**Kick-off memo: palletizing robot arm with bag gripper**

We build bagging lines for plants that grind heavy minerals such as barite. Customers still stack the bags by hand at the end of the line. We need a floor-standing four-axis palletizing robot arm with its own bag gripper, to ship with our lines. We plan 60 a year.

**The work**
- Bags weigh up to 70 kg and measure up to 290 mm wide and 150 mm thick when filled. The wrist must carry 120 kg, gripper included.
- Bags arrive on a conveyor with 60 mm rollers at 85 mm pitch.
- 400 bags an hour, with a quarter turn from conveyor to pallet, over two shifts.
- Bag centres lie 1,350 to 2,000 mm from the robot's axis. Bags are set down at any level from 150 to 1,450 mm above the floor, and always stay level.
- Conveyor and pallets may stand anywhere within 300° round the robot. Bags must turn through 300° as well.

**The site**
- Floor space is 900 by 900 mm. Nothing may sweep more than 700 mm behind the axis. The ceiling is at 3,300 mm.
- Robot and gripper together weigh at most 1,000 kg, for the customers' fork trucks.
- Supply is 200 V three-phase, 4 kVA, and air at 0.5 MPa. Drives and safety gear go in our line cabinet.
- The halls are dusty, and the dust is abrasive.

**Safety and upkeep**
- If power or air fails, the arm must stay up and the bag must stay held.
- A runaway on any axis must end at a mechanical stop.
- Our fitters must be able to change any cable or belt on site without taking the arm off.
- The wrist flange follows ISO 9409-1-125-6-M10, because some customers will fit other grippers.

Layout, processes and suppliers are open.

The designer's answer:

**What the bag asks of the arm**

I start at the wrist. A 70 kg bag in a gripper that I estimate at 58 kg makes 128 kg, so I size the drives for that and not for 120. It weighs 1,256 N. At 2.2 m from the axis that is 2.8 kN m before the arm's own weight.

A gantry would carry it easily, but its legs won't stand on 900 mm of floor. A jointed arm with reducers at shoulder and elbow fits the floor. Its shoulder would need more than twice the torque of the 1,176 N m reducer that I want for the waist, plus a balancer, and two joints would have to move together for every straight lift.

I choose a pantograph. One carriage slides horizontally and one vertically, and a linkage magnifies their travel. The forearm is 1,100 mm from elbow to wrist, with a 275 mm tail. That gives a gain of (1,100 + 275)/275 = 5 horizontally and 4 vertically. So 260 mm of reach slide gives 1,300 mm at the wrist, and 500 mm of lift gives 2,000 mm. The waist, reach and lift drives stay low in the turning frame. The price is force: the payload alone pulls the lift carriage up with 4 × 1,256 = 5.0 kN and presses the reach carriage down with 6.3 kN. A shorter tail would save slide length and raise both.

The front arm is 1,080 mm long and the rear arm 1,350. A pair of 275 mm links closes the pantograph at the shoulder. Two levelling rods and a triangle at the elbow keep the flange level without a motor.

**Four drives**

*Lift.* A 16.7 N m servo drives a 40 by 20 ball screw through a 2:1 belt. 16.7 × 2 × 2π/0.020 m is 10.5 kN, or 9.25 kN after losses. I estimate the worst standing load, arm included, at 9 kN. That is a thin margin, and it stays open: the arm is only there for part of a cycle, but the load over a whole one, accelerations included, has yet to be worked out. The 44 N m brake holds 27.6 kN by the same sum. Since the brake sits on the motor, I run two belts side by side, so that one broken belt doesn't drop the arm. The load pulls the carriage upwards, so I fix the screw at its lower end and it works in tension.

*Reach.* A 7.2 N m servo, a 2:1 belt and a 32 by 20 screw give 3.95 kN rated and 12 kN peak. The payload puts almost no horizontal load on this slide, so the force goes into acceleration and the arms' own weight.

*Waist.* A four-point slewing bearing with a 400 mm raceway carries the tilting moment. A hollow 43:1 cycloidal reducer sits inside it and leaves a 55 mm passage for eleven cables and hoses. 14.3 N m × 72/28 × 43 is 1,580 N m, but the reducer limits me to 1,170 rated. If reducer and bearing were both bolted up rigidly, they would fight along the axis. So the reducer's output goes to the pedestal through a 2.5 mm flex plate, which passes torque and gives axially.

*Wrist.* A 3.6 N m servo on a 50:1 planetary gearbox gives 160 N m after losses. The gearbox's own output bearing carries the tool flange.

**Holding a sack in dust**

Suction cups leak on dusty woven sacks and let go when the air fails. I use two combs of eight 12 mm tines at 85 mm pitch, which pass between the conveyor's rollers. The combs stand 324 mm apart. Each 50 mm cylinder works a toggle whose knee stands about 4.6 mm past centre when shut, so the bag's weight presses the piston onto its cap and no air is needed.

Two things follow. The combs are open at their ends, so only friction holds the bag lengthwise, to about 0.3 g by my estimate. And the tine tips swing on a 285 mm radius from 248 mm below their shaft, so they dip 37 mm as they open. Bags must be released that far above the pallet.

**Plates, tubes and pivots**

At 60 a year I don't want patterns and core boxes for every large shape, so pedestal, frame, carriages and arms are weldments of S235 plate, flat bar and tube, cut by laser, plasma or saw. Each is machined after welding, so rail seats and bores are true to each other whatever the welds pull.

The arms are 5 mm tube with 20 mm fork cheeks. At the elbow, payload and wrist bend the forearm with 161 kg × 9.81 × 1.1 m = 1.7 kN m. The section there is about 180 mm deep, and even with the cable slot in its belly the stress is about 20 MPa. Twist from the waist's swing is harder on the arms, so two diaphragms box in the root of each fork.

All six main pivots use the same hub, with two 32008 taper roller bearings and two lip seals. The 42CrMo4 pins are screwed to one cheek. On the other side a sleeve floats and a locknut sets the preload. The seal lips point outward, so fresh grease pushes old grease and dust out.

The cover is two ABS shells, thermoformed from 10 mm sheet that thins to about 5.7 mm. One tool for each shell is reasonable at this volume, and the draft of 3° suits the shape.

**When control fails**

The slides have limit switches, and 50 by 80 mm urethane buffers 8 mm past the working stroke. A pantograph can also fold badly within both strokes, so I trim the corners of the working area in the controller and back that with switches, a toe on one lower link and two more buffers.

At the waist, a dog meets a steel cup 1° past the range. The loaded arm carries about 2.3 kJ at full reach and speed, and over 28 mm of crush that is 82 kN on average. The cup is then renewed. But a runaway motor can reach 3,000 rpm, which is 2.8 rad/s at the waist and 4.2 kJ. Folding at about 90 kN, the cup takes only 2.5, so cup, block and dog must be resized. A sample must be crushed before release.

**Leads and assembly**

Cables twist in the column and rise through the reducer. The wrist's leads part at a coupling plate, cross the reach stroke in an energy chain and run on inside the arms.

Assembly goes upwards: pedestal, flex plate, slewing bearing, reducer, frame, motors, rails, screws, carriages, arms, wrist, gripper, covers. The nut brackets sit on shims ground to the measured gap, and are dowelled once the screws run true.

**Check against the memo**

- Payload: 120 kg at the wrist isn't shown yet, as it leaves the lift about 8.7 kN by estimate against 9.25. A full 70 kg bag makes it 128. The drives are sized for that, but in the worst pose the lift has only 9.25 kN against an estimated 9, so a long hold there is to be tested. Before that, the load must be summed from weighed parts; above 9.25 kN the lift needs a stronger motor.
- Bag size: met, with 324 mm between the combs and about 190 mm from the tines up to the levers' hubs.
- Working area: met, with the flange kept level by the rods. Inside the trimmed outline, tines from 135 to 1,655 mm high reach every radius from 1,230 to 2,215 mm. Less the 37 mm dip, set-down levels run from about 100 to 1,615 mm.
- Turning: met, 330° at waist and wrist.
- Rate: to be tested. I count 2.2 s for the loaded swing at 0.3 g, 1.7 s for the empty one, 4 s for four vertical strokes and 0.4 s for the combs. That is 8.3 s against the 9 s allowed.
- Two shifts: life isn't shown. At eight hours each they make 6,400 bags a day, for which screws, belts, bearings and the arms' welds must be calculated before release.
- Floor, sweep, ceiling: met, at 780 mm square, about 615 mm and about 2,915 mm, at the top of the raised wrist motor.
- Mass: to be weighed. I aim at 800 kg with gripper, but my parts add up to about 875, still under 1,000.
- Supply: 200 V and 0.5 MPa are met. The average should be near 1 kW before losses, but the waist alone could draw 2,300 N m × 2.1 rad/s = 4.8 kW for a moment, which overloads a 4 kVA supply. So the controller caps the drives' joint draw at 3.8 kVA, which leaves 0.2 for the 24 V gear and may slow the cycle. Whether the supply rides through at that cap is to be tested.
- Power or air failure: met at rest, by the brakes and the toggle. In mid-swing the waist's brake pulls with 19.6 N m × 72/28 × 43 = 2.2 kN m. The loaded arm's 2.3 kJ at 2.1 rad/s means about 1,040 kg m², so the bag slows at about 0.45 g, and one that lies along the swing may slide. One that lies along the arm is flung outward in any fast swing, at up to 2.1² × 2.2 m = 9.7 m/s², or 1 g. Missed there, as friction holds only 0.3 g: the combs need end stops set to the bag's length and sized for both pulls at once, about 1.1 g, which cost some of the lift's thin margin, and a braking test. To be worked out: the shortest and longest bag, which the memo doesn't give, and from them where the stops sit and how they clear the conveyor.
- Runaway: stops are fitted on waist and slides, but the waist's is missed until its cup takes 4.2 kJ. The slides can meet their buffers at 0.5 m/s, and whether these absorb that is still to be calculated. The wrist has only its controlled range. Missed there: a dog on the tool flange must meet a stop under the wrist just past the range, both sized for the swinging bag and gripper. To be worked out: the blow, which depends on the bag's length too, and a new way down for the leads, because wherever such a stop hangs, the air hose or the gripper's lead sweeps past it within the 330°.
- Dust: to be tested. The main pivots and the slewing bearing are sealed and the rail blocks have wipers. Open bearings in the gripper and at the lift screw's upper end would let the dust in, so the fork shafts run in sealed 6005-2RS bearings and the screw in a 6004-2RS. The toggles' bushes have no seals, and the cover needs an open slot for the arms.
- Cable and belt changes: to be tried on the first robot. With the lift's or the reach's belts off, that slide's brake no longer holds the arm, so its end buffers must. With the forks empty, the fitter holds a key switch in the cabinet that lets the slide creep past its limit switch onto them, and lets off its brake before he slackens a belt. For the lift's belts the arm goes right down, at middle reach and over clear floor, where its weight presses the carriage up against two buffers. Even the full 9 kN would be only 2.3 N/mm² on them. For the reach's belt it goes right out at middle height, where the leaning arms press the carriage against one.
- Flange: met in size, with six M10 on 125 mm, an 80 mm bore and a 10 mm dowel. The bore's H7 fit must go on its drawing.

One weakness remains outside the list. I estimate 6 mm of sway at the wrist when the waist reverses hard, so the controller may have to wait before it releases a bag.

The model that follows has neither the combs' end stops, nor the wrist's dog and stop, nor the larger waist cup. All three hold up its release, and I work them out next.

design.py (build123d, millimetres) builds the pieces and their assembly, and ends with product, the parts list, where each made piece names the folder of its shop programs. Its other words: bodies: what moves as one, the first standing still; joins: how the copies of a body hold; joints: a tree, each at 0 in the pose drawn; stops: copies that meet at the end of a range; loops: pins that close a linkage; couples: gears, screws, belts and cables; cables: drawn only; order: each copy with the way it comes from, and how far; show: about six seconds of the product at work; stands: false if it is held, hung or bolted down; mounted: what a wall, door or bench holds; carries: the load of its use; yearly: how many are made in a year; spec: the ratings, loads, sizes and flows of such a product; drives: what moves each axis; tools: tool points with their payload; unit: two parts of one bought reducer or screw; tolerances: datums, sizes and fits that matter, by piece. Part 1 of 5:

FILE: design.py
"""Four-axis pantograph palletizer, 120 kg, with a fork gripper for bags."""

import functools
import itertools
import math

from build123d import *


# Metric screws: coarse pitch, clearance hole (ISO 273), counterbore and its depth (DIN 974)
PITCH = {3: 0.5, 4: 0.7, 5: 0.8, 6: 1, 8: 1.25, 10: 1.5, 12: 1.75, 16: 2}
CLEAR = {3: 3.4, 4: 4.5, 5: 5.5, 6: 6.6, 8: 9, 10: 11, 12: 13.5, 16: 17.5}
SINK = {6: (11, 6.5), 8: (15, 9), 10: (18, 11), 16: (26, 17)}
LEAD_IN, PRESS, CAP_GAP, ROOT_GAP, WELD_BEVEL = 0.5, 0.035, 0.3, 0.6, 3
FACING = 1

# Pedestal
BASE, BASE_T, BASE_CORNER = 780, 25, 40
ANCHOR_PITCH, ANCHOR_HOLE = 650, 24  # M20 floor anchors
BASE_OPENING = 540
COLUMN, COLUMN_FLAT, COLUMN_H = 612, 372, 785
COLUMN_T, COLUMN_BEND = 6, 8
TOP, TOP_FLAT, TOP_T = 624, 380, 25
SEAT_DEPTH = 2  # recess that centres the slewing ring
TOP_Z = BASE_T + COLUMN_H
SEAT_Z = TOP_Z + TOP_T - SEAT_DEPTH
DOOR_T, DOOR_WING, DOOR_MARGIN = 1.5, 78.5, 7
DOOR_SCREW_X, DOOR_SCREW_Z, WING_SCREW_Z, WING_SCREW_IN = 82, (22, 765), (210, 398, 586), 15
WINDOW_W, WINDOW_Z = 300, (70, 745)
RATING, RATING_T, RATING_Z, RIVET_IN = (200, 150), 1, 667, 9
SOCKET_CUT, SOCKET_SCREWS, SOCKET_Z = (112, 35), (130, 32), (130, 230)  # size 24B housings
AIR_AT, EARTH_AT = (0, 320), (120, 130)

# Waist
WAIST_RANGE, WAIST_MIDDLE = 165, 110
SLEW_OUT, SLEW_RACE, SLEW_IN, SLEW_H, SLEW_STEP = 493, 400, 307, 60, 10
SLEW_OUT_PCD, SLEW_IN_PCD, SLEW_BOLTS = 457, 343, 20
SHIELD = 484
SHIELD_T, SHIELD_RECESS = 17, 2  # between its two seats, and the recess that centres it on the inner ring
SHIELD_Z = SEAT_Z + SLEW_H + SLEW_STEP
TURNTABLE, TURNTABLE_T, TURNTABLE_BORE = 388, 24, 285
PILOT_D, PILOT_L, PILOT_FIT, PILOT_ROOT = SLEW_IN - 0.02, 25, 10, 312  # centres the frame, and so the reducer, in the inner ring's bore
SHIELD_BORE = PILOT_ROOT + 4
CYCLO_FIT = 0.02  # of the reducer's pilot in the floor plate
KEY_HOLE, KEY_HOLE_ANGLES = 18, (-45, -9)  # the waist turns these over each bolt of the outer ring
POINTER_R, POINTER_D, POINTER_L, POINTER_TAP = 256, 12, 30, 13
MARK, MARK_R, MARK_ANGLE, MARK_SCREW_PITCH = (36, 20, 8), 270, -30, 18
STOP_ANGLE, STOP_R, STOP_BLOCK, STOP_HEIGHT = 45, 320, (36, 70, 62), 38  # behind the slewing ring
CUP_D, CUP_L, CUP_WALL, CUP_GROOVE = 48, 42, 3, (47, 4)  # folds at about 90 kN over 28 mm, which takes the 2.3 kJ of the loaded arm at full reach and speed
DOG_H, DOG_LUG, DOG_ANGLE = 50, (55, 200), STOP_ANGLE + 180 - WAIST_MIDDLE
DOG_WING_HALF, DOG_WING_R = 85, (258, 266, 281)  # its inner edge, and its outer edge at tip and root
LIMIT_R, LIMIT_TRIP, STOP_OVERRUN = 305, 0.5, 1  # degrees past the range, where a switch trips and a cup is met
FLEX_D, FLEX_T, FLEX_PCD, FLEX_FREE = 396, 2.5, 370, 340
OUTPUT_WASHER_T = 12  # gives the reducer's bolts a length to stretch over the thin flex plate
CYCLO_D, CYCLO_PCD, CYCLO_PILOT, CYCLO_RATIO = 250, 228, 190, 43
CYCLO_OUT_D, CYCLO_OUT_PCD, CYCLO_OUT_PILOT, CYCLO_IN_D, CYCLO_TUBE = 200, 150, 90, 80, (60, 55)

# Linkage: a pantograph whose carriage pins and wrist pin stay on one line
FOREARM, TAIL = 1100, 275
FRONT_ARM = 1080
GAIN = (FOREARM + TAIL) / TAIL
REAR_ARM = FRONT_ARM * GAIN / (GAIN - 1)
ARM_ANGLE, FOREARM_ANGLE = 112, 40
SHOULDER = Vector(-63, 1473)  # x and height
ELBOW = SHOULDER + Vector(FRONT_ARM, 0).rotate(Axis.Z, ARM_ANGLE)
TAIL_WAY = Vector(1, 0).rotate(Axis.Z, FOREARM_ANGLE)
KNEE, TAIL_END, WRIST = SHOULDER + TAIL_WAY * TAIL, ELBOW + TAIL_WAY * TAIL, ELBOW - TAIL_WAY * FOREARM
FOOT = TAIL_END - Vector(REAR_ARM, 0).rotate(Axis.Z, ARM_ANGLE)
FRONT_CRANK, REAR_CRANK = Vector(-168, 104), Vector(175, 168)  # the levelling rods' pins, from the main pins
REACH_STROKE, LIFT_STROKE = (-107, 153), (-265, 235)  # 1,300 and 2,000 at the wrist
OVERRUN, SQUEEZE = 8, 25  # from a stroke's end to its buffer, and what the buffer gives; rails and nuts have room for both
LINK_STOP, TOE = 92.5, (-108, -85, 16)  # the lower links' steepest angle, where a toe lands on the reach carriage: its tip, heel and height
LINK_LIMIT = (-42, -72)  # from the shoulder pin; the switch here sees the toe 2 degrees before it lands
LINK_TRIP, FLAG = -12.5, [(-41, -82), (-10, -91)]  # the lower links' angle where that switch sees a flag, with the wrist high, and the flag's corners from the shoulder pin
REACH_RANGE, LIFT_RANGE = ((low - OVERRUN, high + OVERRUN) for low, high in (REACH_STROKE, LIFT_STROKE))

# Frame
FLOOR_Z, FLOOR_T, FLOOR_X, FLOOR_HALF = SHIELD_Z + SHIELD_T + TURNTABLE_T, 20, (-255, 425), 226
DECK_Z, FLOOR_NOTCH = FLOOR_Z + FLOOR_T, (285, 90)
WALL_IN, WALL_T = 208, 12
WALL_OUT = WALL_IN + WALL_T
FRONT_X, POST_X, FRAME_TOP = -357, 385, 1865
WINDOW_X, WINDOW_TOP, WALL_KNEE_Z = -50, 1268, 1090
WALL_HAUNCH = [(160, WINDOW_TOP, 20), (195, 1236, 20), (195, 1130, 40), (240, 1085, 20), (240, DECK_Z)]  # the window's rear edge, close round the lift motor
TOWER_X, TOWER_GUSSET, GUSSET_R = 296, 70, 80
BED_Z, BED_W, BED_T, BED_ENDS, SHOULDER_H = 1278, 50, 25, (-372, TOWER_X - TOWER_GUSSET), 3  # the bed bridges the window, and is welded end-on to the tower's gusset
POST_IN, POST_T = 115, 20
BULKHEAD_T, BULKHEAD_Z, BULKHEAD_HALF = 20, (1100, 1356), 112
SHELF_Z, SHELF_T, SHELF_REACH = 1052, 25, (-58, 60)
TIE_HALF, TIE_W, TIE_T = 160, 120, 15
STOP_LUG = (52, 55, 50)
BUFFER_LUG_T, SWITCH_LUG_T = 50, 12

# Slides
RAIL_W, RAIL_H, RAIL_PITCH, RAIL_SINK = 34, 29, 80, 12  # size 35 profile rail
BLOCK_L, BLOCK_W, BLOCK_H, BLOCK_GAP, BLOCK_HOLES, BLOCK_PITCH = 112, 70, 55, 7.5, 50, 126
REACH_RAIL, REACH_RAIL_X, REACH_RAIL_Y = 570, -86, 200
LIFT_RAIL, LIFT_RAIL_Y = 810, 155
LIFT_RAIL_Z = FRAME_TOP - LIFT_RAIL / 2
CARRIAGE_T, CARRIAGE_L = 19, 220
REACH_PLATE_Z, LIFT_PLATE_X, LIFT_PLATE_RISE = BED_Z + BED_T + BLOCK_H, POST_X - BLOCK_H, 43
REACH_SCREW_Z, LIFT_SCREW_X, SCREW_LEAD = 1300, 375, 20
REACH_NUT = dict(screw=32, body=50, flange=80, flange_t=14, flats=62, pcd=65, angles=(0, 45, 135, 180, 225, 315), length=80)  # DIN 69051
LIFT_NUT = dict(screw=40, body=63, flange=93, flange_t=16, flats=70, pcd=78, angles=(15, 45, 135, 165, 195, 225, 315, 345), length=85)  # DIN 69051
NUT_TAP = 19
BRACKET_T, BRACKET_HALF, BRACKET_BELOW, BRACKET_BOLT_PITCH, REACH_BOLT_Y, LIFT_BOLT_Y = 44, 112, 42, 24, 50, 88
SHIM_T = 2
DOWEL_D, DOWEL_DEPTH, DOWEL_HOLE, REACH_DOWEL_Y, LIFT_DOWEL_Y = 10, 12, 15, 30, 44
BUFFER_D, BUFFER_L, BUFFER_Y, SENSE_GAP, SWITCH_MOUNT, SWITCH_SETBACK = 50, 80, 88, 2, 18, 3
THRUST = {"Reach": dict(size=(25, 75, 28), sink=5, hole=46, pcd=58, screw=6, bolts=4, nut=(38, 10), pulley=19),  # ZKLF 2575
          "Lift": dict(size=(30, 100, 38), sink=10, hole=62, pcd=80, screw=8, bolts=8, nut=(45, 12), pulley=22)}  # ZKLF 30100
END_BEARING, END_T, END_CENTRE, END_BLOCK, END_BOLT_Y = (20, 42, 12), 25, 30, (116, 55), 42
BACK_BUFFER, BACK_SWITCH = (-15, 30), (30, 30)  # on the tie bar, where the rear arm comes if it leans back too far
REACH_SPAN = 2 * BUFFER_L + BRACKET_T + REACH_RANGE[1] - REACH_RANGE[0]
LIFT_SPAN = 2 * BUFFER_L + BRACKET_T + LIFT_RANGE[1] - LIFT_RANGE[0]
REACH_NUT_AT, LIFT_NUT_AT = BUFFER_L + REACH_RANGE[1], BUFFER_L + LIFT_RANGE[1]
REACH_CHEEK_IN, REACH_CHEEK_T, CHEEK_FOOT, CHEEK_R, LIFT_CHEEK_FOOT = 79, 20, 75, 50, (-40, 95)
REACH_NOTCHES, LIFT_NOTCHES = {1: (50, 68)}, {1: (45, 62), -1: (25, 62)}  # depth and half width, at the carriage's ends

# Servos and belts (HTD 8M) but for the wrist motor
BIG_FRAME = dict(flange=176, flange_t=16, pilot=114.3, pcd=200, screw=12, shaft=35, shaft_l=79, rotor=100, encoder=100)
SMALL_FRAME = dict(flange=130, flange_t=13, pilot=110, pcd=145, screw=8, shaft=24, shaft_l=55, rotor=72, encoder=102)
SERVO = {"Waist": dict(BIG_FRAME, stator_l=116, brake_l=36, encoder_l=36), "Lift": dict(BIG_FRAME, stator_l=122, brake_l=42, encoder_l=36),
         "Reach": dict(SMALL_FRAME, stator_l=105, brake_l=40, encoder_l=36), "Wrist": dict(SMALL_FRAME, stator_l=110, brake_l=45, encoder_l=40)}
KEY = {19: (6, 2.8), 22: (6, 2.8), 24: (8, 3.3), 25: (8, 3.3), 30: (8, 3.3), 35: (10, 3.3), 80: (22, 5.4)}  # DIN 6885: width, depth in the hub
BELT_PITCH, BELT_T, BELT_LINE = 8, 2.6, 0.7
BELT = {"Waist": dict(teeth=(28, 72), length=800, width=30), "Lift": dict(teeth=(28, 56), length=960, width=20), "Reach": dict(teeth=(22, 44), length=600, width=20)}
PULLEY_W, PULLEY_GAP = {"Waist": 37, "Lift": 47, "Reach": 26}, 29
WAIST_MOTOR_Y, LIFT_MOTOR_Y, REACH_MOTOR_Y = -40, 146, 125
MOTOR_POST_D, MOTOR_POST_L, MOTOR_PLATE_T, TENSION = 24, 86, 15, 8  # the posts leave 12 under the pulleys, for a belt to pass
WAIST_POSTS, LIFT_POSTS = [(x, y) for x in (-45, 60) for y in (-112, 112)], [(-112, 4), (112, 22), (35, -112)]
MOTOR_Z = DECK_Z + MOTOR_POST_L + MOTOR_PLATE_T

# What holds the cables
BUNDLE_HOLE, BUNDLE_BORE, BUNDLE_POST_PCD, BUNDLE_POST_ANGLES = 64, 54, 282, (-65, -20)
POWER_PLUG, SIGNAL_PLUG, SOCKET_L, AIR_THREAD = (23, 28, 45), (17, 21, 38), 12, 16  # M23 and M17: thread, outside, length
LIFT_PLUG = (40, 50, 75)  # M40
MOTOR_PLUG = dict(dict.fromkeys(SERVO, POWER_PLUG), Lift=LIFT_PLUG)
COUPLER_CENTRE, COUPLER_EDGES, COUPLER_T, COUPLER_PITCH, COUPLER_EARTHS = (-171, 1123), (37, -37, 65), 6, 34, [(0, 50), (22, 50)]
WALL_CABLE = (-225, 1110)
CHAIN_INSIDE, CHAIN_OUTSIDE, CHAIN_R, CHAIN_PITCH, CHAIN_LINKS, CHAIN_Y = (38, 25), (54, 35), 125, 46, 13, -269  # energy chain, outside the near wall
CHAIN_END_L, CHAIN_FLOOR, CHAIN_COMB, CHAIN_SCREW_X = 70, 4, 14, (-55, -25)
TRAY_X, TRAY_SECTION, TRAY_T, TRAY_SCREW_X, TRAY_SCREW_UP = (-76, 240), (78, 38), 4, (-64, 225), 25
LEAD_CLAMP, LEAD_CLAMP_AT, LEAD_CLAMP_SCREWS = (30, 59, 42), (45, 55), 40  # DIN 3015 group 4
CLIP_X, CLIP_Z, CLIP_SCREW = 88, 10, 14

# Cover: outline at the crease and the flat side panel, as x, height over the cover's bottom, corner radius
COVER_Z, COVER_CREASE, COVER_HALF, COVER_EDGE = 937, 240, 320, 24
COVER_T, COVER_DRAFT, COVER_SEAM = 5.7, 3, 0.5  # the wall is what a 10 mm sheet thins to
COVER_OUTLINE = [(-265, 0, 30), (436, 0, 30), (568, 182, 30), (525, 622, 1200), (430, 978, 70), (95, 978, 150), (-190, 754, 900), (-419, 474, 35), (-419, 182, 30)]
COVER_PANEL = [(-222, 187, 30), (410, 187, 30), (432, 217, 30), (415, 542, 800), (365, 826, 70), (140, 826, 110), (-80, 647, 600), (-250, 447, 35), (-250, 220, 30)]
GROOVE_Z, GROOVE_HALF, GROOVE_R, GROOVE_BLEND, GROOVE_SLOPES, GROOVE_RUN_OUT = (246, 321, 396), 19, 28, 22, (32, 12), 28
ARM_SLOT_HALF, ARM_SLOT_LOW, ARM_SLOT_END, RING_CUT = 118, 460, 375, 200
COVER_SPOTS = [(7, 162), (7, 252), (2, 130), (3, 145), (3, 260)]  # side of the outline and distance along it
COVER_BRACKET, COVER_BRACKET_T, COVER_BRACKET_BEND, COVER_SCREW_IN = (190, 36, 40), 6, 6, 28
BOARD, BOARD_T, BOARD_HOLES, BOARD_AT, BOARD_GAP = (110, 70), 1.6, (100, 60), (-135, 1170), 6

# Pivots
HUB_D, HUB_HALF, HUB_BORE, HUB_FIT = 82, 53, 60, 0.3
TAPER_BEARING, TAPER_OUT, SEAL_T = (40, 68, 19), 44, 8
SEAL_CONE_D, SEAL_CONE_L = 46, 4  # DIN 3760 lead-in. The seals' lips point outward, so that spent grease passes them
PIN_D, SLEEVE_D, PIN_HEAD, PIN_HEAD_T, PIN_PCD, PIN_THREAD, PIN_TIP = 40, 50, 84, 10, 67, 35, 15
FORK_IN, FORK_OUT = 55, 70
LINK_BEARING, LINK_T, LINK_R, LINK_RELIEF, LINK_TIE_AT, LINK_TIE_D = (40, 62, 23), 20, 48, 52, 110, 20
LINK_SEAT = FORK_IN - 1
NIPPLE, NIPPLE_PITCH, NIPPLE_TAP, GREASE_HOLE, GREASE_AT = 14, 1.5, 12, 4, -22

# Arms
ARM_W, FRONT_DEPTH, REAR_DEPTH = 100, 120, 100
TUBE_T, TUBE_R = 5, 10  # EN 10219
FRONT_FORK, FRONT_MITRE, FRONT_CHEEK = 237, 20, 312
REAR_FORK, REAR_CHEEK, CHEEK_BEVEL = 205, 320, (45, 14)
FRONT_HEEL = 60  # the tube runs on past its hub
ARM_BUFFER, ARM_BUFFER_AT, BUFFER_PAD = (50, 63), 160, (60, 80, 15)  # parts the two arms before the linkage is folded or stretched flat
SCREW_SLOT, SCREW_SLOT_AT = (36, 36), 181  # width and travel; the reach screw's end enters the rear arm here while the arm's buffer gives
ARM_CABLE_AT, GROMMET_HOLE, GROMMET_BORE = 150, 38, 30
ARM_EARTH_AT, LEAD_PLATE_AT, EARTH_OFFSET = 105, 814, 35
FRONT_DIAPHRAGM_AT, REAR_DIAPHRAGMS_AT, LEAD_PASSAGE, VENT_D = 760, (1060, 1135), 50, 6  # from the shoulder and the foot
FOREARM_HALF, FOREARM_T = 48, 5
WRIST_END_R, TAIL_END_R, FOREARM_PEAK, PEAK_BEND = 55, 62, (-20, 122), 45
BELLY_SLOT, BELLY_SLOT_AT, FOREARM_CABLE_AT = (150, 46), -30, 130 - FOREARM
TRIANGLE_IN, TRIANGLE_T, TRIANGLE_HUB, TRIANGLE_TIP = 114, 20, 48, 24
TRIANGLE_WINDOW = [(-128, 96, 8), (-72, 52, 10), (52, 52, 10), (125, 141, 8)]
TRIANGLE_BEARING, TRIANGLE_LIP = (35, 55, 14), 3
TRIANGLE_NEEDLES, TRIANGLE_BOSS = (35, 55, 21), 68  # in the plane of the rods
TRIANGLE_CAP, TRIANGLE_CAP_T, TRIANGLE_PCD = 92, 6, 76
WASHER_D, WASHER_T = 42, 5
ROD_D, ROD_BORE, ROD_Y, ROD_SETBACK = 25, 14, 98, 42
ROD_PIN_D, ROD_EYE, ROD_BALL, ROD_BALL_W, ROD_SHANK = 16, 42, 28.6, 21, 66  # ISO 12240-4, series K
ROD_SPACER_D, ROD_SPACER_T = 30, 5.5
STUD, STUD_PITCH, STUD_RELIEF, STUD_L, STUD_SOCKET, STUD_WASHER = 14, 1.5, (11.7, 3.15), 12, 6, (28, 15, 2.5)
ROD_PIN_HEAD, HEAD_SINK = (24, 5), 4  # the heads lie inward, and the wrist's is sunk to clear the motor
CLIP_GROOVE, CLIP_T = 15.2, 1.1  # DIN 471, 16 mm

# Wrist
WRIST_RANGE, WRIST_OFFSET, WRIST_DROP = 165, 142, 102
WRIST_IN, WRIST_T, WRIST_FLOOR_T, WRIST_FLOOR_X = 67, 15, 20, (-76, 78)
WRIST_LOBE, WRIST_CREST, WRIST_WEB = 42, (-162, 110, 32), (6, 150)
PLANET_D, PLANET_H, PLANET_FLANGE, PLANET_PCD, PLANET_RATIO = 120, 100, (148, 8), 134, 50
PLANET_ANGLES, PLANET_TOP_PCD, PLANET_BOSS = (0, 45, 135, 180, 225, 315), 88, 60
PLANET_OUT, PLANET_OUT_Z, PLANET_OUT_PCD, ADAPTER_T = 80, -31, 56, 15
FLANGE_D, FLANGE_T, FLANGE_PCD, FLANGE_PILOT, FLANGE_DOWEL = 160, 14, 125, 80, 10  # ISO 9409-1-125-6-M10
FLANGE_NECK, FLANGE_H, FLANGE_SOCKET, FLANGE_RECESS = 96, 40, 4, 6
FLANGE_Z = PLANET_OUT_Z + FLANGE_SOCKET - FLANGE_H

# Gripper, from the flange's face
GRIPPER_TURN = -7
MOUNT, MOUNT_T, MOUNT_SCREW_X = (240, 215), 15, 100
BEAM_L, BEAM_W, BEAM_H, BEAM_Y = 640, 45, 90, 85
SLOT_W, SLOT_LIP, SLOT_ROOM, SLOT_DEPTH, BEAM_VOID = 10, 6, 20, 12.5, (38, 18)  # 45 series, slot 10
HANGER_X, HANGER_T, HANGER_SCREW_X = (105, 325), 20, (118, 262)
HANGER_TUBE, HANGER_TUBE_T, HANGER_TUBE_Y, BEARING_PLATE_T = 60, 3, (32, 200), 15
FORK_X, FORK_BEARING, FORK_SHAFT_D, FORK_SHIM = 162, (25, 47, 12), 30, 2
HANGER_Z = -MOUNT_T - BEAM_H
FORK_Z = HANGER_Z - HANGER_T - HANGER_TUBE / 2
CRANK_R, CRANK_T, CRANK_HUB, CRANK_END = 50, 30, 27, 16
# Rocker and links form a toggle. Shut, its knee stands past centre, so the load presses the piston onto its cap and no air is needed to hold it.
ROCKER_PIN, ROCKER_L, ROCKER_ANGLE, ROCKER_T = Vector(190, -32), 60, -80, 15
TOGGLE_L, TOGGLE_T, TOGGLE_R, TOGGLE_BUSH, TOGGLE_PLAY = 90, 6, 14, (18, 15), 0.1
BUSH_PRESS = 0.06  # a wrapped bush is made so much over its reamed hole
TOGGLE_KNEE = ROCKER_PIN + Vector(ROCKER_L, 0).rotate(Axis.Z, ROCKER_ANGLE)
TRUNNION_X, TRUNNION_HALF, TRUNNION_D, LUG_IN, LUG_T, LUG_R = 300, 38, 16, 38.5, 15, 20
LUG_FOOT_X, LUG_EYE, LUG_WINDOW = 225, 17, [(-68, -12, 6), (-14, -12, 6), (-96, 40, 6)]
CYLINDER_BORE, CYLINDER_D, CYLINDER_CAP, CYLINDER_ENDS, STROKE = 50, 58, 64, (12, -20, -120, -143), 63
LEVER_T, LEVER_HUB = 20, 37
LEVER_Y = HANGER_TUBE_Y[1] + BEARING_PLATE_T + FORK_SHIM
LEVER_EDGE = [(26, -50, 25), (26, -190), (46, -190, 4), (46, -116, 6), (54, -106, 6), (57, -22, 30)]
COMB_L, COMB_BAR, COMB_BAR_Z = 620, (30, 10), (-88, -172)
TINES, TINE_PITCH, TINE_T, TINE_W, TINE_TOP, TINE_DROP, TINE_REACH = 8, 85, 12, 16, -73, -248, 140
AIR_SCREW_X, AIR_Z = 62, -MOUNT_T - BEAM_W / 2

ADD, CUT = Mode.ADD, Mode.SUBTRACT
LOW = (Align.CENTER, Align.CENTER, Align.MIN)


def sin(angle):
    return math.sin(math.radians(angle))


def cos(angle):
    return math.cos(math.radians(angle))


def tan(angle):
    return math.tan(math.radians(angle))


def heading(way):
    return math.degrees(math.atan2(way.Y, way.X))


def on_circle(pcd, count, start=0):
    """Points on a pitch circle: so many, evenly spaced, or at the angles given."""
    angles = [start + 360 * k / count for k in range(count)] if isinstance(count, int) else count
    return [(pcd / 2 * cos(a), pcd / 2 * sin(a)) for a in angles]


def corners(x, y, at=(0, 0)):
    return [(at[0] + i * x / 2, at[1] + j * y / 2) for i in (-1, 1) for j in (-1, 1)]


def rounded_edges(points, closed=True):
    """Lines through points; a third number rounds that corner."""
    marks, edges = [], []
    for k, (x, y, *r) in enumerate(points):
        p = Vector(x, y)
        a, b = ((Vector(*points[i % len(points)][:2]) - p).normalized() for i in (k - 1, k + 1))
        half = a.get_angle(b) / 2
        marks.append((p + a * (r[0] / tan(half)), p + (a + b).normalized() * (r[0] / sin(half) - r[0]), p + b * (r[0] / tan(half))) if r else (p, None, p))
    for k, (start, middle, end) in enumerate(marks):
        if middle is not None:
            edges.append(Edge.make_three_point_arc(start, middle, end))
        if closed or k + 1 < len(marks):
            edges.append(Edge.make_line(end, marks[(k + 1) % len(marks)][0]))
    return edges


def upward(edges):
    face = Face(Wire(edges))
    return face if face.normal_at().Z > 0 else -face


def outline(points):
    return upward(rounded_edges(points))


def tangent(a, b):
    """The outward direction of the line that touches two circles (x, y, r), going anticlockwise from a to b."""
    way = Vector(b[0] - a[0], b[1] - a[1])
    return heading(way) - math.degrees(math.acos((a[2] - b[2]) / way.length))


def touch(circle, angle):
    return Vector(circle[0] + circle[2] * cos(angle), circle[1] + circle[2] * sin(angle))


def wrap(circles):
    """The outline of a string pulled anticlockwise round circles (x, y, r); r = 0 is a corner."""
    edges = []
    for k, here in enumerate(circles):
        after = circles[(k + 1) % len(circles)]
        comes, goes = tangent(circles[k - 1], here), tangent(here, after)
        if here[2]:
            edges.append(Edge.make_three_point_arc(touch(here, comes), touch(here, comes + (goes - comes) % 360 / 2), touch(here, goes)))
        edges.append(Edge.make_line(touch(here, goes), touch(after, goes)))
    return upward(edges)


def octagon(across, flat):
    return outline([(x, y) for a in range(0, 360, 90) for x, y, _ in (Vector(across / 2, s * flat / 2).rotate(Axis.Z, a) for s in (-1, 1))])


def strip(start, way, runs, t):
    """The section of a bent sheet, from its outer face: runs are (straight, bend to the left, inner radius)."""
    outer, inner, at = [], [], Vector(start)
    ends = [Edge.make_line(at, at + Vector(0, t).rotate(Axis.Z, way))]
    for straight, bend, r in runs:
        ahead, left = Vector(straight, 0).rotate(Axis.Z, way), Vector(0, 1).rotate(Axis.Z, way)
        outer.append(Edge.make_line(at, at + ahead))
        inner.append(Edge.make_line(at + left * t, at + left * t + ahead))
        at += ahead
        if bend:
            centre = at + left * (r + t)
            for edges, radius in ((outer, r + t), (inner, r)):
                edges.append(Edge.make_three_point_arc(*(centre - left.rotate(Axis.Z, bend * f) * radius for f in (0, 0.5, 1))))
            at, way = centre - left.rotate(Axis.Z, bend) * (r + t), way + bend
    ends.append(Edge.make_line(at, at + Vector(0, t).rotate(Axis.Z, way)))
    return upward(outer + inner + ends)


def lathe_section(points):
    """A half section from (diameter, z); a third number chamfers that corner."""
    out = []
    for k, (d, z, *c) in enumerate(points):
        p = Vector(d / 2, 0, z)
        ways = [(Vector(q[0] / 2, 0, q[1]) - p).normalized() for q in (points[k - 1], points[(k + 1) % len(points)])]
        out += [p + way * c[0] for way in ways] if c else [p]
    return Face(Wire.make_polygon(out))


def disc(d, z0, z1, at=((0, 0),), mode=ADD):
    with Locations(*[(x, y, min(z0, z1)) for x, y in at]):
        Cylinder(d / 2, abs(z1 - z0), align=LOW, mode=mode)


def holes(d, z0, z1, at=((0, 0),)):
    disc(d, z0, z1, at, CUT)


def block(x, y, z, mode=ADD):
    with Locations((sum(x) / 2, sum(y) / 2, sum(z) / 2)):
        Box(abs(x[1] - x[0]), abs(y[1] - y[0]), abs(z[1] - z[0]), mode=mode)


def counterbores(m, top, bottom, at):
    holes(CLEAR[m], bottom, top, at)
    holes(SINK[m][0], top, top + math.copysign(SINK[m][1], bottom - top), at)


def blind_taps(m, depth, at=((0, 0),)):
    """Threads down from z = 0, drilled three pitches deeper."""
    holes(m, -depth, 0, at)
    holes(round(m - PITCH[m] + 0.01, 1), -depth - 3 * PITCH[m], 0, at)


def seat(d, z0, z1, at=(0, 0)):
    """A bore from z0 to its mouth at z1, with a lead-in."""
    with Locations(Plane(origin=(*at, z1), z_dir=(0, 0, math.copysign(1, z1 - z0)))):
        add(Solid.revolve(lathe_section([(0, 0), (0, -abs(z1 - z0)), (d, -abs(z1 - z0)), (d, -LEAD_IN), (d + 2 * LEAD_IN, 0)]), 360, Axis.Z), mode=CUT)


def slot_face(width, travel, angle, at):
    a, b = (Vector(at) + Vector(s * travel / 2, 0).rotate(Axis.Z, angle) for s in (-1, 1))
    return wrap([(a.X, a.Y, width / 2), (b.X, b.Y, width / 2)])


def slots(width, travel, angle, t, at):
    for centre in at:
        extrude(slot_face(width, travel, angle, centre), t, mode=CUT)


def keyway(d, z0, z1):
    block((-KEY[d][0] / 2, KEY[d][0] / 2), (0, d / 2 + KEY[d][1]), (z0, z1), CUT)


def shaft_key(d, z0, z1):
    block((-KEY[d][0] / 2, KEY[d][0] / 2), (d / 2 - 3, d / 2 + KEY[d][1] - 0.3), (z0, z1))


def frame(origin, z_dir, x_dir=None):
    return Location(Plane(origin=origin, x_dir=x_dir, z_dir=z_dir))


def side(at=Vector(0, 0), angle=0, y=0):
    """The frame of the arm's plane: x to the rear, y up, z toward the near side."""
    return frame((at.X, y, at.Y), (0, -1, 0), (cos(angle), 0, sin(angle)))


def spread(place, points, z=0, turn=Location()):
    return [place * Pos(x, y, z) * turn for x, y in points]


FLIP = Rot(180, 0, 0)


def pitch_d(teeth):
    return teeth * BELT_PITCH / math.pi


def belt_centres(axis):
    small, large = map(pitch_d, BELT[axis]["teeth"])
    free = BELT[axis]["length"] - math.pi * (small + large) / 2
    return (free + math.sqrt(free ** 2 - 2 * (large - small) ** 2)) / 4


WAIST_MOTOR = (-math.sqrt(belt_centres("Waist") ** 2 - WAIST_MOTOR_Y ** 2), WAIST_MOTOR_Y)
LIFT_MOTOR = (LIFT_SCREW_X - math.sqrt(belt_centres("Lift") ** 2 - LIFT_MOTOR_Y ** 2), LIFT_MOTOR_Y)
REACH_MOTOR = (REACH_MOTOR_Y, -math.sqrt(belt_centres("Reach") ** 2 - REACH_MOTOR_Y ** 2))  # from the reach screw
BUNDLE_POSTS = on_circle(BUNDLE_POST_PCD, BUNDLE_POST_ANGLES)
POST_POINTS = [(WAIST_MOTOR[0] + x, WAIST_MOTOR[1] + y) for x, y in WAIST_POSTS] + [(LIFT_MOTOR[0] + x, LIFT_MOTOR[1] + y) for x, y in LIFT_POSTS] + BUNDLE_POSTS
SLEW_OUT_BOLTS, SLEW_IN_BOLTS = (on_circle(pcd, SLEW_BOLTS, 180 / SLEW_BOLTS) for pcd in (SLEW_OUT_PCD, SLEW_IN_PCD))
CYCLO_BOLTS, CYCLO_OUT_BOLTS = on_circle(CYCLO_PCD, 12, 15), on_circle(CYCLO_OUT_PCD, 8, 22.5)
FLEX_SCREWS, KEY_HOLES = on_circle(FLEX_PCD, 12, 15), on_circle(SLEW_OUT_PCD, KEY_HOLE_ANGLES)
DRAINS = corners(440, 2 * FLOOR_HALF - 70, (20, 0))
DOG_BEVEL, DOG_Z = 180 - WAIST_RANGE - STOP_OVERRUN, SHIELD_Z - SHIELD_RECESS - DOG_H


def dog_half(r):
    """Half the dog's width at the radius r; its faces meet the cups squarely."""
    return (r * sin(DOG_BEVEL) - STOP_BLOCK[0] / 2 - CUP_L) / cos(DOG_BEVEL)


LIMIT_ANGLE = 180 - WAIST_RANGE - LIMIT_TRIP - math.degrees(dog_half(LIMIT_R) / LIMIT_R)
WAIST_SWITCHES = on_circle(2 * LIMIT_R, (DOG_ANGLE, STOP_ANGLE - LIMIT_ANGLE, STOP_ANGLE + LIMIT_ANGLE))  # home, then the two limits
MARK_HOLES = on_circle(MARK_SCREW_PITCH, 2)
MARK_SCREWS = [p for x, _ in MARK_HOLES for p in on_circle(2 * (MARK_R + x), [MARK_ANGLE])]
KNEE_WAY = TOGGLE_KNEE - Vector(FORK_X, FORK_Z)
CRANK_ANGLE = heading(KNEE_WAY) - math.degrees(math.acos((CRANK_R ** 2 + KNEE_WAY.length ** 2 - TOGGLE_L ** 2) / (2 * CRANK_R * KNEE_WAY.length)))
CRANK_PIN = Vector(FORK_X, FORK_Z) + Vector(CRANK_R, 0).rotate(Axis.Z, CRANK_ANGLE)
THRUST_BOLTS = {axis: on_circle(t["pcd"], t["bolts"], 180 / t["bolts"]) for axis, t in THRUST.items()}
PIN_SCREWS = on_circle(PIN_PCD, 4, 45)
END_BOLTS = on_circle(2 * END_BOLT_Y, 2)
END_RISE = SHELF_Z + LIFT_SPAN + END_T / 2 - FRAME_TOP + TIE_W / 2  # on the tie bar
LIFT_LIMIT = (LIFT_PLATE_X - CARRIAGE_T / 2, FOOT.Y + LIFT_PLATE_RISE + CARRIAGE_L / 2 - LIFT_STROKE[0])  # the lift carriage's rounded corner passes here just beyond its stroke
CHAIN_HIGH = REACH_PLATE_Z + CARRIAGE_T + CHAIN_OUTSIDE[1] / 2
CHAIN_LOW = CHAIN_HIGH - 2 * CHAIN_R
TRAY_Z = CHAIN_LOW - CHAIN_OUTSIDE[1] / 2 - TRAY_T
CHAIN_SCREWS = [(x, 0) for x in CHAIN_SCREW_X]
BLOCK_CENTRES = (-BLOCK_PITCH / 2, BLOCK_PITCH / 2)


def rail_holes(length):
    count = length // RAIL_PITCH
    return [((k - (count - 1) / 2) * RAIL_PITCH, 0) for k in range(count)]


def block_screws(rail_y):
    return [p for y in (-rail_y, rail_y) for x in BLOCK_CENTRES for p in corners(BLOCK_HOLES, BLOCK_HOLES, (x, y))]


def motor_screws(servo):
    return on_circle(servo["pcd"], 4, 45)


# ---------------------------------------------------------------- pedestal

def make_base_plate():
    with BuildPart() as part:
        extrude(octagon(BASE, BASE - 2 * BASE_CORNER), BASE_T)
        holes(BASE_OPENING, 0, BASE_T)
        holes(ANCHOR_HOLE, 0, BASE_T, corners(ANCHOR_PITCH, ANCHOR_PITCH))
    return part.part


SETBACK = (COLUMN_BEND + COLUMN_T) * tan(22.5)
COLUMN_CORNER = (COLUMN - COLUMN_FLAT) / 2 / cos(45) - 2 * SETBACK
COLUMN_START = ((-COLUMN / 2, 0), -90)
COLUMN_RUNS = [(length, 45, COLUMN_BEND) for length in (COLUMN_FLAT / 2 - SETBACK, COLUMN_CORNER, COLUMN_FLAT - 2 * SETBACK, COLUMN_CORNER)] + [(COLUMN_FLAT / 2 - SETBACK, 0, 0)]
COLUMN_FACE = frame((0, -COLUMN / 2, 0), (0, -1, 0), (1, 0, 0))
WING_FACES = [COLUMN_FACE * Pos(s * COLUMN_FLAT / 2, 0, 0) * Rot(0, s * 45, 0) * Pos(s * (SETBACK + DOOR_WING - WING_SCREW_IN), 0, 0) for s in (-1, 1)]
WING_SCREWS = [[wing * Pos(0, z, 0) for z in WING_SCREW_Z] for wing in WING_FACES]
FACE_SCREWS = spread(COLUMN_FACE, [(s * DOOR_SCREW_X, z) for s in (-1, 1) for z in DOOR_SCREW_Z])
DOOR_SCREWS = FACE_SCREWS + WING_SCREWS[0] + WING_SCREWS[1]
PANEL_TURNS = [Rot(0, 0, 90), Rot(0, 0, -90)]
PANEL_TAPS = [turn * p for turn, wing in zip(PANEL_TURNS, WING_SCREWS) for p in wing]  # in each half of the column
PANEL_SCREWS = [Rot(0, 0, angle) * p for angle in (0, 180) for p in PANEL_TAPS]
DOOR_START = ((WING_FACES[0] * Pos(-WING_SCREW_IN, 0, DOOR_T)).position, -45)
DOOR_RUNS = [(DOOR_WING, 45, COLUMN_BEND + COLUMN_T), (COLUMN_FLAT - 2 * SETBACK, 45, COLUMN_BEND + COLUMN_T), (DOOR_WING, 0, 0)]
RIVETS = corners(RATING[0] - 2 * RIVET_IN, RATING[1] - 2 * RIVET_IN)
SOCKET_POINTS = [p for z in SOCKET_Z for p in corners(*SOCKET_SCREWS, (0, z))]


def make_column_front():
    with BuildPart() as part:
        extrude(strip(*COLUMN_START, COLUMN_RUNS, COLUMN_T), COLUMN_H)
        window = [(s * WINDOW_W / 2, z, 30) for s, z in zip((-1, 1, 1, -1), sorted(WINDOW_Z * 2))]
        extrude(COLUMN_FACE * outline(window), -COLUMN_T, mode=CUT)
        with Locations(*DOOR_SCREWS, *PANEL_TAPS):
            holes(5, -COLUMN_T, 0)
    return part.part


def make_column_back():
    with BuildPart() as part:
        extrude(strip(*COLUMN_START, COLUMN_RUNS, COLUMN_T), COLUMN_H)
        with Locations(COLUMN_FACE):
            for z in SOCKET_Z:
                block((-SOCKET_CUT[0] / 2, SOCKET_CUT[0] / 2), (z - SOCKET_CUT[1] / 2, z + SOCKET_CUT[1] / 2), (-COLUMN_T, 0), CUT)
            holes(4, -COLUMN_T, 0, SOCKET_POINTS)
            holes(AIR_THREAD, -COLUMN_T, 0, [AIR_AT])
            holes(6, -COLUMN_T, 0, [EARTH_AT])
        with Locations(*PANEL_TAPS):
            holes(5, -COLUMN_T, 0)
    return part.part


def make_top_plate():
    with BuildPart() as part:
        extrude(octagon(TOP, TOP_FLAT), TOP_T)
        holes(SLEW_OUT + 0.2, TOP_T - SEAT_DEPTH, TOP_T)
        holes(FLEX_FREE, 0, TOP_T)
        holes(16, 0, TOP_T, SLEW_OUT_BOLTS)
        holes(8, 0, TOP_T, FLEX_SCREWS)
        holes(12, 0, TOP_T, WAIST_SWITCHES)
        holes(5, 0, TOP_T, MARK_SCREWS)
    return part.part


def make_zero_mark():
    """The pointer is lined up over it to set the waist."""
    with BuildPart() as part:
        Box(*MARK, align=LOW)
        holes(CLEAR[5], 0, MARK[2], MARK_HOLES)
    return part.part


def make_flex_plate():
    """Takes the reducer's torque and gives along the axis, so that the slewing ring alone carries the frame. The reducer finds its centre before its bolts are tightened."""
    with BuildPart() as part:
        disc(FLEX_D, 0, FLEX_T)
        holes(CYCLO_OUT_PILOT + 2, 0, FLEX_T)
        holes(CLEAR[12], 0, FLEX_T, CYCLO_OUT_BOLTS)
        holes(CLEAR[8], 0, FLEX_T, FLEX_SCREWS)
    return part.part


def make_side_panel():
    """Meets the door in the middle of a corner face, and covers the column's seam."""
    with BuildPart() as part:
        extrude(Pos(0, 0, DOOR_MARGIN) * strip(*DOOR_START, DOOR_RUNS, DOOR_T), COLUMN_H - 2 * DOOR_MARGIN)
        with Locations(*WING_SCREWS[0], *WING_SCREWS[1]):
            holes(CLEAR[6], 0, DOOR_T)
    return part.part


def make_service_door():
    with BuildPart() as part:
        add(make_side_panel())
        with Locations(*FACE_SCREWS):
            holes(CLEAR[6], 0, DOOR_T)
        with Locations(COLUMN_FACE * Pos(0, RATING_Z)):
            holes(3.2, 0, DOOR_T, RIVETS)
    return part.part


def make_rating_plate():
    with BuildPart() as part:
        with BuildSketch():
            RectangleRounded(*RATING, 3)
        extrude(amount=RATING_T)
        holes(3.2, 0, RATING_T, RIVETS)
    return part.part


STOP_FACES = [frame((s * STOP_BLOCK[0] / 2, 0, STOP_HEIGHT), (s, 0, 0), (0, 1, 0)) for s in (-1, 1)]


def make_stop_block():
    """y points away from the waist's axis."""
    with BuildPart() as part:
        Box(*STOP_BLOCK, align=LOW)
        with Locations(STOP_FACES[0]):
            holes(8, -STOP_BLOCK[0], 0)
    return part.part


def make_crush_cup():
    """Bears a knock as it is; a runaway folds it, starting at the groove, and it is then renewed."""
    (groove, width), bore = CUP_GROOVE, CUP_D - 2 * CUP_WALL
    low, high = (CUP_L - width) / 2, (CUP_L + width) / 2
    with BuildPart() as part:
        revolve(lathe_section([(CLEAR[8], 0), (CUP_D, 0, LEAD_IN), (CUP_D, low), (groove, low), (groove, high), (CUP_D, high), (CUP_D, CUP_L, LEAD_IN), (bore, CUP_L, LEAD_IN),
                               (bore, CUP_WALL), (CLEAR[8], CUP_WALL)]), Axis.Z)
    return part.part


# ---------------------------------------------------------------- turning frame

def make_zero_pointer():
    """The waist's zero is set by this pin."""
    with BuildPart() as part:
        revolve(lathe_section([(0, 0), (POINTER_D, 0, LEAD_IN), (POINTER_D, -POINTER_L, 1), (0, -POINTER_L)]), Axis.Z)
        blind_taps(6, POINTER_TAP)
    return part.part


def make_bearing_shield():
    """z = 0 lies on the inner ring. The wide lug carries the stop dog"""
    top, (tip, root) = SHIELD_T + FACING, DOG_LUG
    lug = Rot(0, 0, DOG_ANGLE) * wrap([(SHIELD / 2 - root - 5, 0, root), (STOP_R - 5, 0, tip)])
    with BuildPart() as part:
        disc(SHIELD, -SHIELD_RECESS, top)
        for shape in (wrap([(-POINTER_R, 0, 10), (-TURNTABLE / 2, 0, 30)]), lug):
            extrude(Pos(0, 0, top) * shape, -top - SHIELD_RECESS)
        holes(SHIELD_BORE, 0, top)
        holes(SLEW_RACE + 0.1, -SHIELD_RECESS, 0)
        holes(TURNTABLE + 4, SHIELD_T, top)
        holes(CLEAR[16], 0, top, SLEW_IN_BOLTS)
        holes(KEY_HOLE, -SHIELD_RECESS, top, KEY_HOLES)
        counterbores(6, top, -SHIELD_RECESS, [(-POINTER_R, 0)])
    return part.part


def make_stop_dog():
    """Hangs under the shield, passes over the waist's switches and meets the cups; its wings spread the blow over the lug. y points away from the axis."""
    (inner, tip, root), nose = DOG_WING_R, STOP_R + STOP_BLOCK[1] / 2
    half = [(DOG_WING_HALF, inner, 3), (DOG_WING_HALF, tip, 3), (dog_half(root), root, 10), (dog_half(nose), nose, 3)]
    with BuildPart() as part:
        extrude(outline([(x, y - STOP_R, r) for x, y, r in half + [(-x, y, r) for x, y, r in half[::-1]]]), DOG_H)
    return part.part


def turntable_blank(stock, facing):
    """stock is left on the pilot's diameter, and facing on the flange, until the frame is welded."""
    tip, step, pilot = -PILOT_L, PILOT_FIT - PILOT_L, PILOT_D + stock
    with BuildPart() as part:
        revolve(lathe_section([(TURNTABLE_BORE, tip), (pilot, tip, LEAD_IN), (pilot, step), (PILOT_ROOT, step), (PILOT_ROOT, -facing), (TURNTABLE, -facing), (TURNTABLE, TURNTABLE_T),
                               (TURNTABLE_BORE, TURNTABLE_T)]), Axis.Z)
    return part.part


def make_turntable_ring():
    """Its pilot passes through the shield into the slewing bearing, and is finished in one set-up with the reducer's bore in the floor plate."""
    with BuildPart() as part:
        add(turntable_blank(0, 0))
        holes(CLEAR[16], 0, TURNTABLE_T, SLEW_IN_BOLTS)
    return part.part


def make_floor_plate():
    """The lift's belts and pulley pass through the notch."""
    half = [(FLOOR_X[0], FLOOR_HALF, 5), (FLOOR_X[1], FLOOR_HALF, 5), (FLOOR_X[1], FLOOR_NOTCH[1], 5), (*FLOOR_NOTCH, 50)]
    with BuildPart() as part:
        extrude(outline(half + [(x, -y, r) for x, y, r in half[::-1]]), FLOOR_T)
        holes(CYCLO_D + 2, 0, FACING)
        holes(CYCLO_PILOT + CYCLO_FIT, 0, FLOOR_T)
        counterbores(10, FLOOR_T, 0, CYCLO_BOLTS)
        holes(SINK[16][0], 0, FLOOR_T, SLEW_IN_BOLTS)
        holes(12, 0, FLOOR_T, POST_POINTS)
        holes(CLEAR[8], 0, FLOOR_T, DRAINS)
        holes(KEY_HOLE, 0, FLOOR_T, KEY_HOLES)
    return part.part


def on_wall(points):
    return [(x, z - DECK_Z, *r) for x, z, *r in points]


WALL_TAPS = {3: on_wall(corners(*BOARD_HOLES, BOARD_AT)), 6: on_wall([(x, TRAY_Z + TRAY_SCREW_UP) for x in TRAY_SCREW_X])}


def make_side_wall():
    """x as in the robot, y up from the floor plate. Both walls are cut alike, and the near one uses the holes."""
    step = BED_Z + BED_T + SHOULDER_H
    edge = [(FLOOR_X[0] + 8, DECK_Z), (WINDOW_X, DECK_Z), (WINDOW_X, WINDOW_TOP, 25), *WALL_HAUNCH, (POST_X, DECK_Z), (POST_X, FRAME_TOP), (TOWER_X, FRAME_TOP, 15),
            (TOWER_X, step + TOWER_GUSSET, GUSSET_R), (BED_ENDS[1], step), (BED_ENDS[1], BED_Z), (FRONT_X, BED_Z), (FRONT_X, WALL_KNEE_Z, 20)]
    with BuildPart() as part:
        extrude(outline(on_wall(edge)), WALL_T)
        holes(GROMMET_HOLE, 0, WALL_T, on_wall([WALL_CABLE]))
        holes(12, 0, WALL_T, on_wall([LIFT_LIMIT]))
        for m, points in WALL_TAPS.items():
            holes(m, 0, WALL_T, points)
    return part.part


def make_rail_bed():
    """Its top is z = 0; the rail bears against the shoulder."""
    x = [end - REACH_RAIL_X for end in BED_ENDS]
    with BuildPart() as part:
        block(x, (-BED_W / 2, BED_W / 2), (-BED_T, 0))
        block(x, (RAIL_W / 2, BED_W / 2), (0, SHOULDER_H))
        holes(8, -BED_T, 0, rail_holes(REACH_RAIL))
    return part.part


def make_rail_post():
    """x runs up; both faces are milled, so that it serves either side."""
    x = (DECK_Z - LIFT_RAIL_Z, FRAME_TOP - LIFT_RAIL_Z)
    with BuildPart() as part:
        block(x, (POST_IN - LIFT_RAIL_Y, WALL_OUT - LIFT_RAIL_Y), (-POST_T, 0))
        holes(8, -POST_T, 0, rail_holes(LIFT_RAIL))
    return part.part


def screw_plate_holes(axis, t):
    """The seat of a ball screw's fixed bearing, with a buffer to one side and a switch to the other; z = 0 faces the nut."""
    thrust = THRUST[axis]
    holes(thrust["hole"], -t, 0)
    seat(thrust["size"][1], -thrust["sink"], 0)
    holes(thrust["screw"], -t, 0, THRUST_BOLTS[axis])
    holes(10, -t, 0, [(BUFFER_Y, 0)])
    holes(SWITCH_MOUNT, -t, 0, [(-BUFFER_Y, 0)])

REACH_SLOTS, TENSION_WAY = [(REACH_MOTOR[0] + x, REACH_MOTOR[1] + y) for x, y in motor_screws(SMALL_FRAME)], heading(Vector(REACH_MOTOR))


def make_bulkhead():
    """Its shoulders lie between the rail beds, and pass the screw's thrust straight into them."""
    low, high, bed = (z - REACH_SCREW_Z for z in (*BULKHEAD_Z, BED_Z))
    inside, shoulder = REACH_RAIL_Y - BED_W / 2, bed + BED_T - SHOULDER_H
    half = [(WALL_IN, low), (WALL_IN, bed), (inside, bed), (inside, shoulder), (BULKHEAD_HALF + 25, shoulder, 12), (BULKHEAD_HALF, high, 15)]
    with BuildPart() as part:
        extrude(outline(half + [(-x, y, *r) for x, y, *r in half[::-1]]), -BULKHEAD_T)
        screw_plate_holes("Reach", BULKHEAD_T)
        slots(SMALL_FRAME["pilot"] + 1, TENSION, TENSION_WAY, -BULKHEAD_T, [REACH_MOTOR])
        slots(CLEAR[8], TENSION, TENSION_WAY, -BULKHEAD_T, REACH_SLOTS)
    return part.part


def make_shelf():
    front, back, post = -SHELF_REACH[0], -SHELF_REACH[1], LIFT_SCREW_X - POST_X
    half = [(POST_IN, back, 20), (POST_IN, post), (WALL_IN, post), (WALL_IN, front)]
    with BuildPart() as part:
        extrude(outline(half + [(-x, y, *r) for x, y, *r in half[::-1]]), -SHELF_T)
        holes(12, -SHELF_T, 0, [(s * POST_IN, post) for s in (-1, 1)])  # clear the rail posts' corners
        screw_plate_holes("Lift", SHELF_T)
    return part.part


TIE_TAPS = [(x, END_RISE) for x, _ in END_BOLTS] + [BACK_BUFFER]


def make_tie_bar():
    """Joins the rail posts' tops, and backs the stop lugs; y points up."""
    with BuildPart() as part:
        block((-TIE_HALF, TIE_HALF), (-TIE_W / 2, TIE_W / 2), (-TIE_T, 0))
        holes(10, -TIE_T, 0, TIE_TAPS)
        holes(SWITCH_MOUNT, -TIE_T, 0, [BACK_SWITCH])
    return part.part


STOP_LUG_X = (POST_IN - BUFFER_Y - STOP_LUG[0], POST_IN - BUFFER_Y)


def make_stop_lug():
    """Welded into the corner of a rail post and the tie bar, it carries a buffer that catches the falling arm."""
    with BuildPart() as part:
        block(STOP_LUG_X, (-END_CENTRE, STOP_LUG[1] - END_CENTRE), (0, STOP_LUG[2]))
        holes(10, 0, STOP_LUG[2])
    return part.part


def slide_lug(t, thread):
    """Stands out from a rail bed at the reach slide's inner end, and leaves the middle free for the rear arm."""
    x, low = REACH_RAIL_Y - BED_W / 2, BED_Z - REACH_SCREW_Z
    with BuildPart() as part:
        extrude(wrap([(0, 0, BUFFER_D / 2), (x - BUFFER_Y, low, 0), (x - BUFFER_Y, low + BED_T, 0)]), t)
        holes(thread, 0, t)
    return part.part


def make_buffer_lug():
    return slide_lug(BUFFER_LUG_T, 10)


def make_switch_lug():
    return slide_lug(SWITCH_LUG_T, SWITCH_MOUNT)


def motor_plate(edge, posts):
    with BuildPart() as part:
        extrude(edge, MOTOR_PLATE_T)
        holes(BIG_FRAME["pilot"] + 0.1, 0, MOTOR_PLATE_T)
        holes(12, 0, MOTOR_PLATE_T, motor_screws(BIG_FRAME))
        slots(CLEAR[12], TENSION, 0, MOTOR_PLATE_T, posts)
    return part.part


def make_waist_motor_plate():
    return motor_plate(wrap([(78, -116, 14), (78, 116, 14), (-58, 116, 14), (-74, 74, 14), (-74, -74, 14), (-58, -116, 14)]), WAIST_POSTS)


def make_lift_motor_plate():
    return motor_plate(wrap([(35, -112, 22), (72, -72, 17), (112, 22, 22), (72, 72, 16), (-72, 72, 16), (-112, 4, 22), (-70, -70, 16)]), LIFT_POSTS)


def make_bundle_plate():
    """Carries the cables where they leave the reducer's tube."""
    with BuildPart() as part:
        extrude(wrap([(0, 0, BUNDLE_HOLE / 2 + 15), *[(x, y, 20) for x, y in BUNDLE_POSTS]]), MOTOR_PLATE_T)
        holes(BUNDLE_HOLE, 0, MOTOR_PLATE_T)
        holes(CLEAR[12], 0, MOTOR_PLATE_T, BUNDLE_POSTS)
    return part.part


COUPLERS = dict(zip(("power", "gripper", "encoder", "air"), corners(COUPLER_PITCH, COUPLER_PITCH)))
COUPLER_THREADS = dict(power=(POWER_PLUG[0], 1), gripper=(SIGNAL_PLUG[0], 1), encoder=(SIGNAL_PLUG[0], 1), air=(AIR_THREAD, 1.5))


def make_coupling_plate():
    """The arm's leads part here, so that they and the waist's belt can be changed."""
    inner, low, high = COUPLER_EDGES
    outer = -WALL_OUT - COUPLER_CENTRE[0]
    with BuildPart() as part:
        extrude(outline([(outer, low), (inner, low, 10), (inner, high, 10), (outer, high)]), COUPLER_T)
        for name, centre in COUPLERS.items():
            holes(COUPLER_THREADS[name][0], 0, COUPLER_T, [centre])
        holes(6, 0, COUPLER_T, COUPLER_EARTHS)
    return part.part


TRAY_START = ((0, TRAY_SECTION[1]), -90)
TRAY_RUNS = [(TRAY_SECTION[1] - 2 * TRAY_T, 90, TRAY_T), (TRAY_SECTION[0] - 2 * TRAY_T, 0, 0)]
TRAY_SCREWS = [frame((TRAY_T, TRAY_SCREW_UP, -x), (1, 0, 0), (0, 1, 0)) for x in TRAY_SCREW_X]
TRAY_END = frame((-CHAIN_Y - WALL_OUT, TRAY_T, 0), (0, 1, 0), (0, 0, -1))


def make_chain_tray():
    """The energy chain's lower run lies on it. x points away from the wall, y up and z forward."""
    with BuildPart() as part:
        extrude(Pos(0, 0, -TRAY_X[1]) * strip(*TRAY_START, TRAY_RUNS, TRAY_T), TRAY_X[1] - TRAY_X[0])
        with Locations(*TRAY_SCREWS):
            holes(CLEAR[6], -TRAY_T, 0)
        with Locations(TRAY_END):
            holes(5, -TRAY_T, 0, CHAIN_SCREWS)
    return part.part


def bush(d, bore, length):
    with BuildPart() as part:
        revolve(lathe_section([(bore, 0, LEAD_IN), (d, 0, LEAD_IN), (d, length, LEAD_IN), (bore, length, LEAD_IN)]), Axis.Z)
    return part.part


def make_motor_post():
    return bush(MOTOR_POST_D, CLEAR[12], MOTOR_POST_L)


# ---------------------------------------------------------------- cover

def grown(points, by):
    out = []
    for k, (x, y, r) in enumerate(points):
        a, b = ((Vector(*points[i % len(points)][:2]) - Vector(x, y)).normalized() for i in (k - 1, k + 1))
        p = Vector(x, y) - (a + b).normalized() * (by / sin(a.get_angle(b) / 2))
        out.append((p.X, p.Y, r + by))
    return out


def cover_band(z, wall=0):
    """The outline of the cover's band at z from the middle plane, so far inside its skin."""
    return grown(COVER_OUTLINE, (COVER_CREASE - z) * tan(COVER_DRAFT) - wall / cos(COVER_DRAFT))


def groove_path(y):
    def across(points, k, z):
        (x0, y0, _), (x1, y1, _) = points[k], points[k + 1]
        return x0 + (x1 - x0) * (y - y0) / (y1 - y0), z
    a, b, c, d = (Vector(across(*p)) for p in ((COVER_OUTLINE, 7, COVER_CREASE), (COVER_PANEL, 7, COVER_HALF), (COVER_PANEL, 2, COVER_HALF), (COVER_OUTLINE, 2, COVER_CREASE)))
    start, end = (p + (p - q).normalized().rotate(Axis.Z, turn) * 30 for p, q, turn in ((a, b, GROOVE_RUN_OUT), (d, c, -GROOVE_RUN_OUT)))
    return Plane.XZ.offset(-y) * Wire(rounded_edges([(start.X, start.Y), *[(p.X, p.Y, COVER_EDGE) for p in (a, b, c, d)], (end.X, end.Y)], closed=False))


def groove_section(wall):
    """A round flute whose flanks blend out into the skin at y = 0."""
    steep, gentle = GROOVE_SLOPES
    x, y, _ = Vector(GROOVE_HALF, -1) + Vector(0, -wall / cos((steep - gentle) / 2)).rotate(Axis.Z, (steep + gentle) / 2)
    half = [(x, y, GROOVE_BLEND - wall), (x + 16, y + 16 * tan(gentle)), (x + 16, 12)]
    return outline([(0, y - x * tan(steep), GROOVE_R + wall), *half, *[(-a, b, *r) for a, b, *r in half[::-1]]])


@functools.cache
def cover_body(wall, rim):
    """The cover's skin, or with wall the room inside it, from z = rim outward."""
    crease = COVER_CREASE - 0.63 * wall
    with BuildPart() as part:
        loft([Pos(0, 0, rim) * outline(cover_band(rim, wall)), Pos(0, 0, crease) * outline(cover_band(crease, wall)),
              Pos(0, 0, COVER_HALF - wall) * outline(grown(COVER_PANEL, -wall / 4))], ruled=True)
        fillet([e for e in part.edges() if e.center().Z > crease - 1 and e.bounding_box().size.Z < 0.01], COVER_EDGE - wall)
        for y in GROOVE_Z:
            path = groove_path(y)
            sweep(Plane(origin=path @ 0, x_dir=(0, 1, 0), z_dir=path % 0) * groove_section(wall), path, mode=CUT)
    return part.part


@functools.cache
def make_near_cover():
    with BuildPart() as part:
        add(cover_body(0, COVER_SEAM))
        add(cover_body(COVER_T, -12), mode=CUT)
        block((-500, ARM_SLOT_END), (ARM_SLOT_LOW, 1100), (0, ARM_SLOT_HALF), CUT)
        with Locations(Rot(90, 0, 0)):
            holes(2 * RING_CUT, -50, 50)
        with Locations(*[cover_bracket_place(spot) * COVER_SCREW for spot in COVER_SPOTS]):
            holes(CLEAR[8], -1, COVER_T + 1)
    return part.part
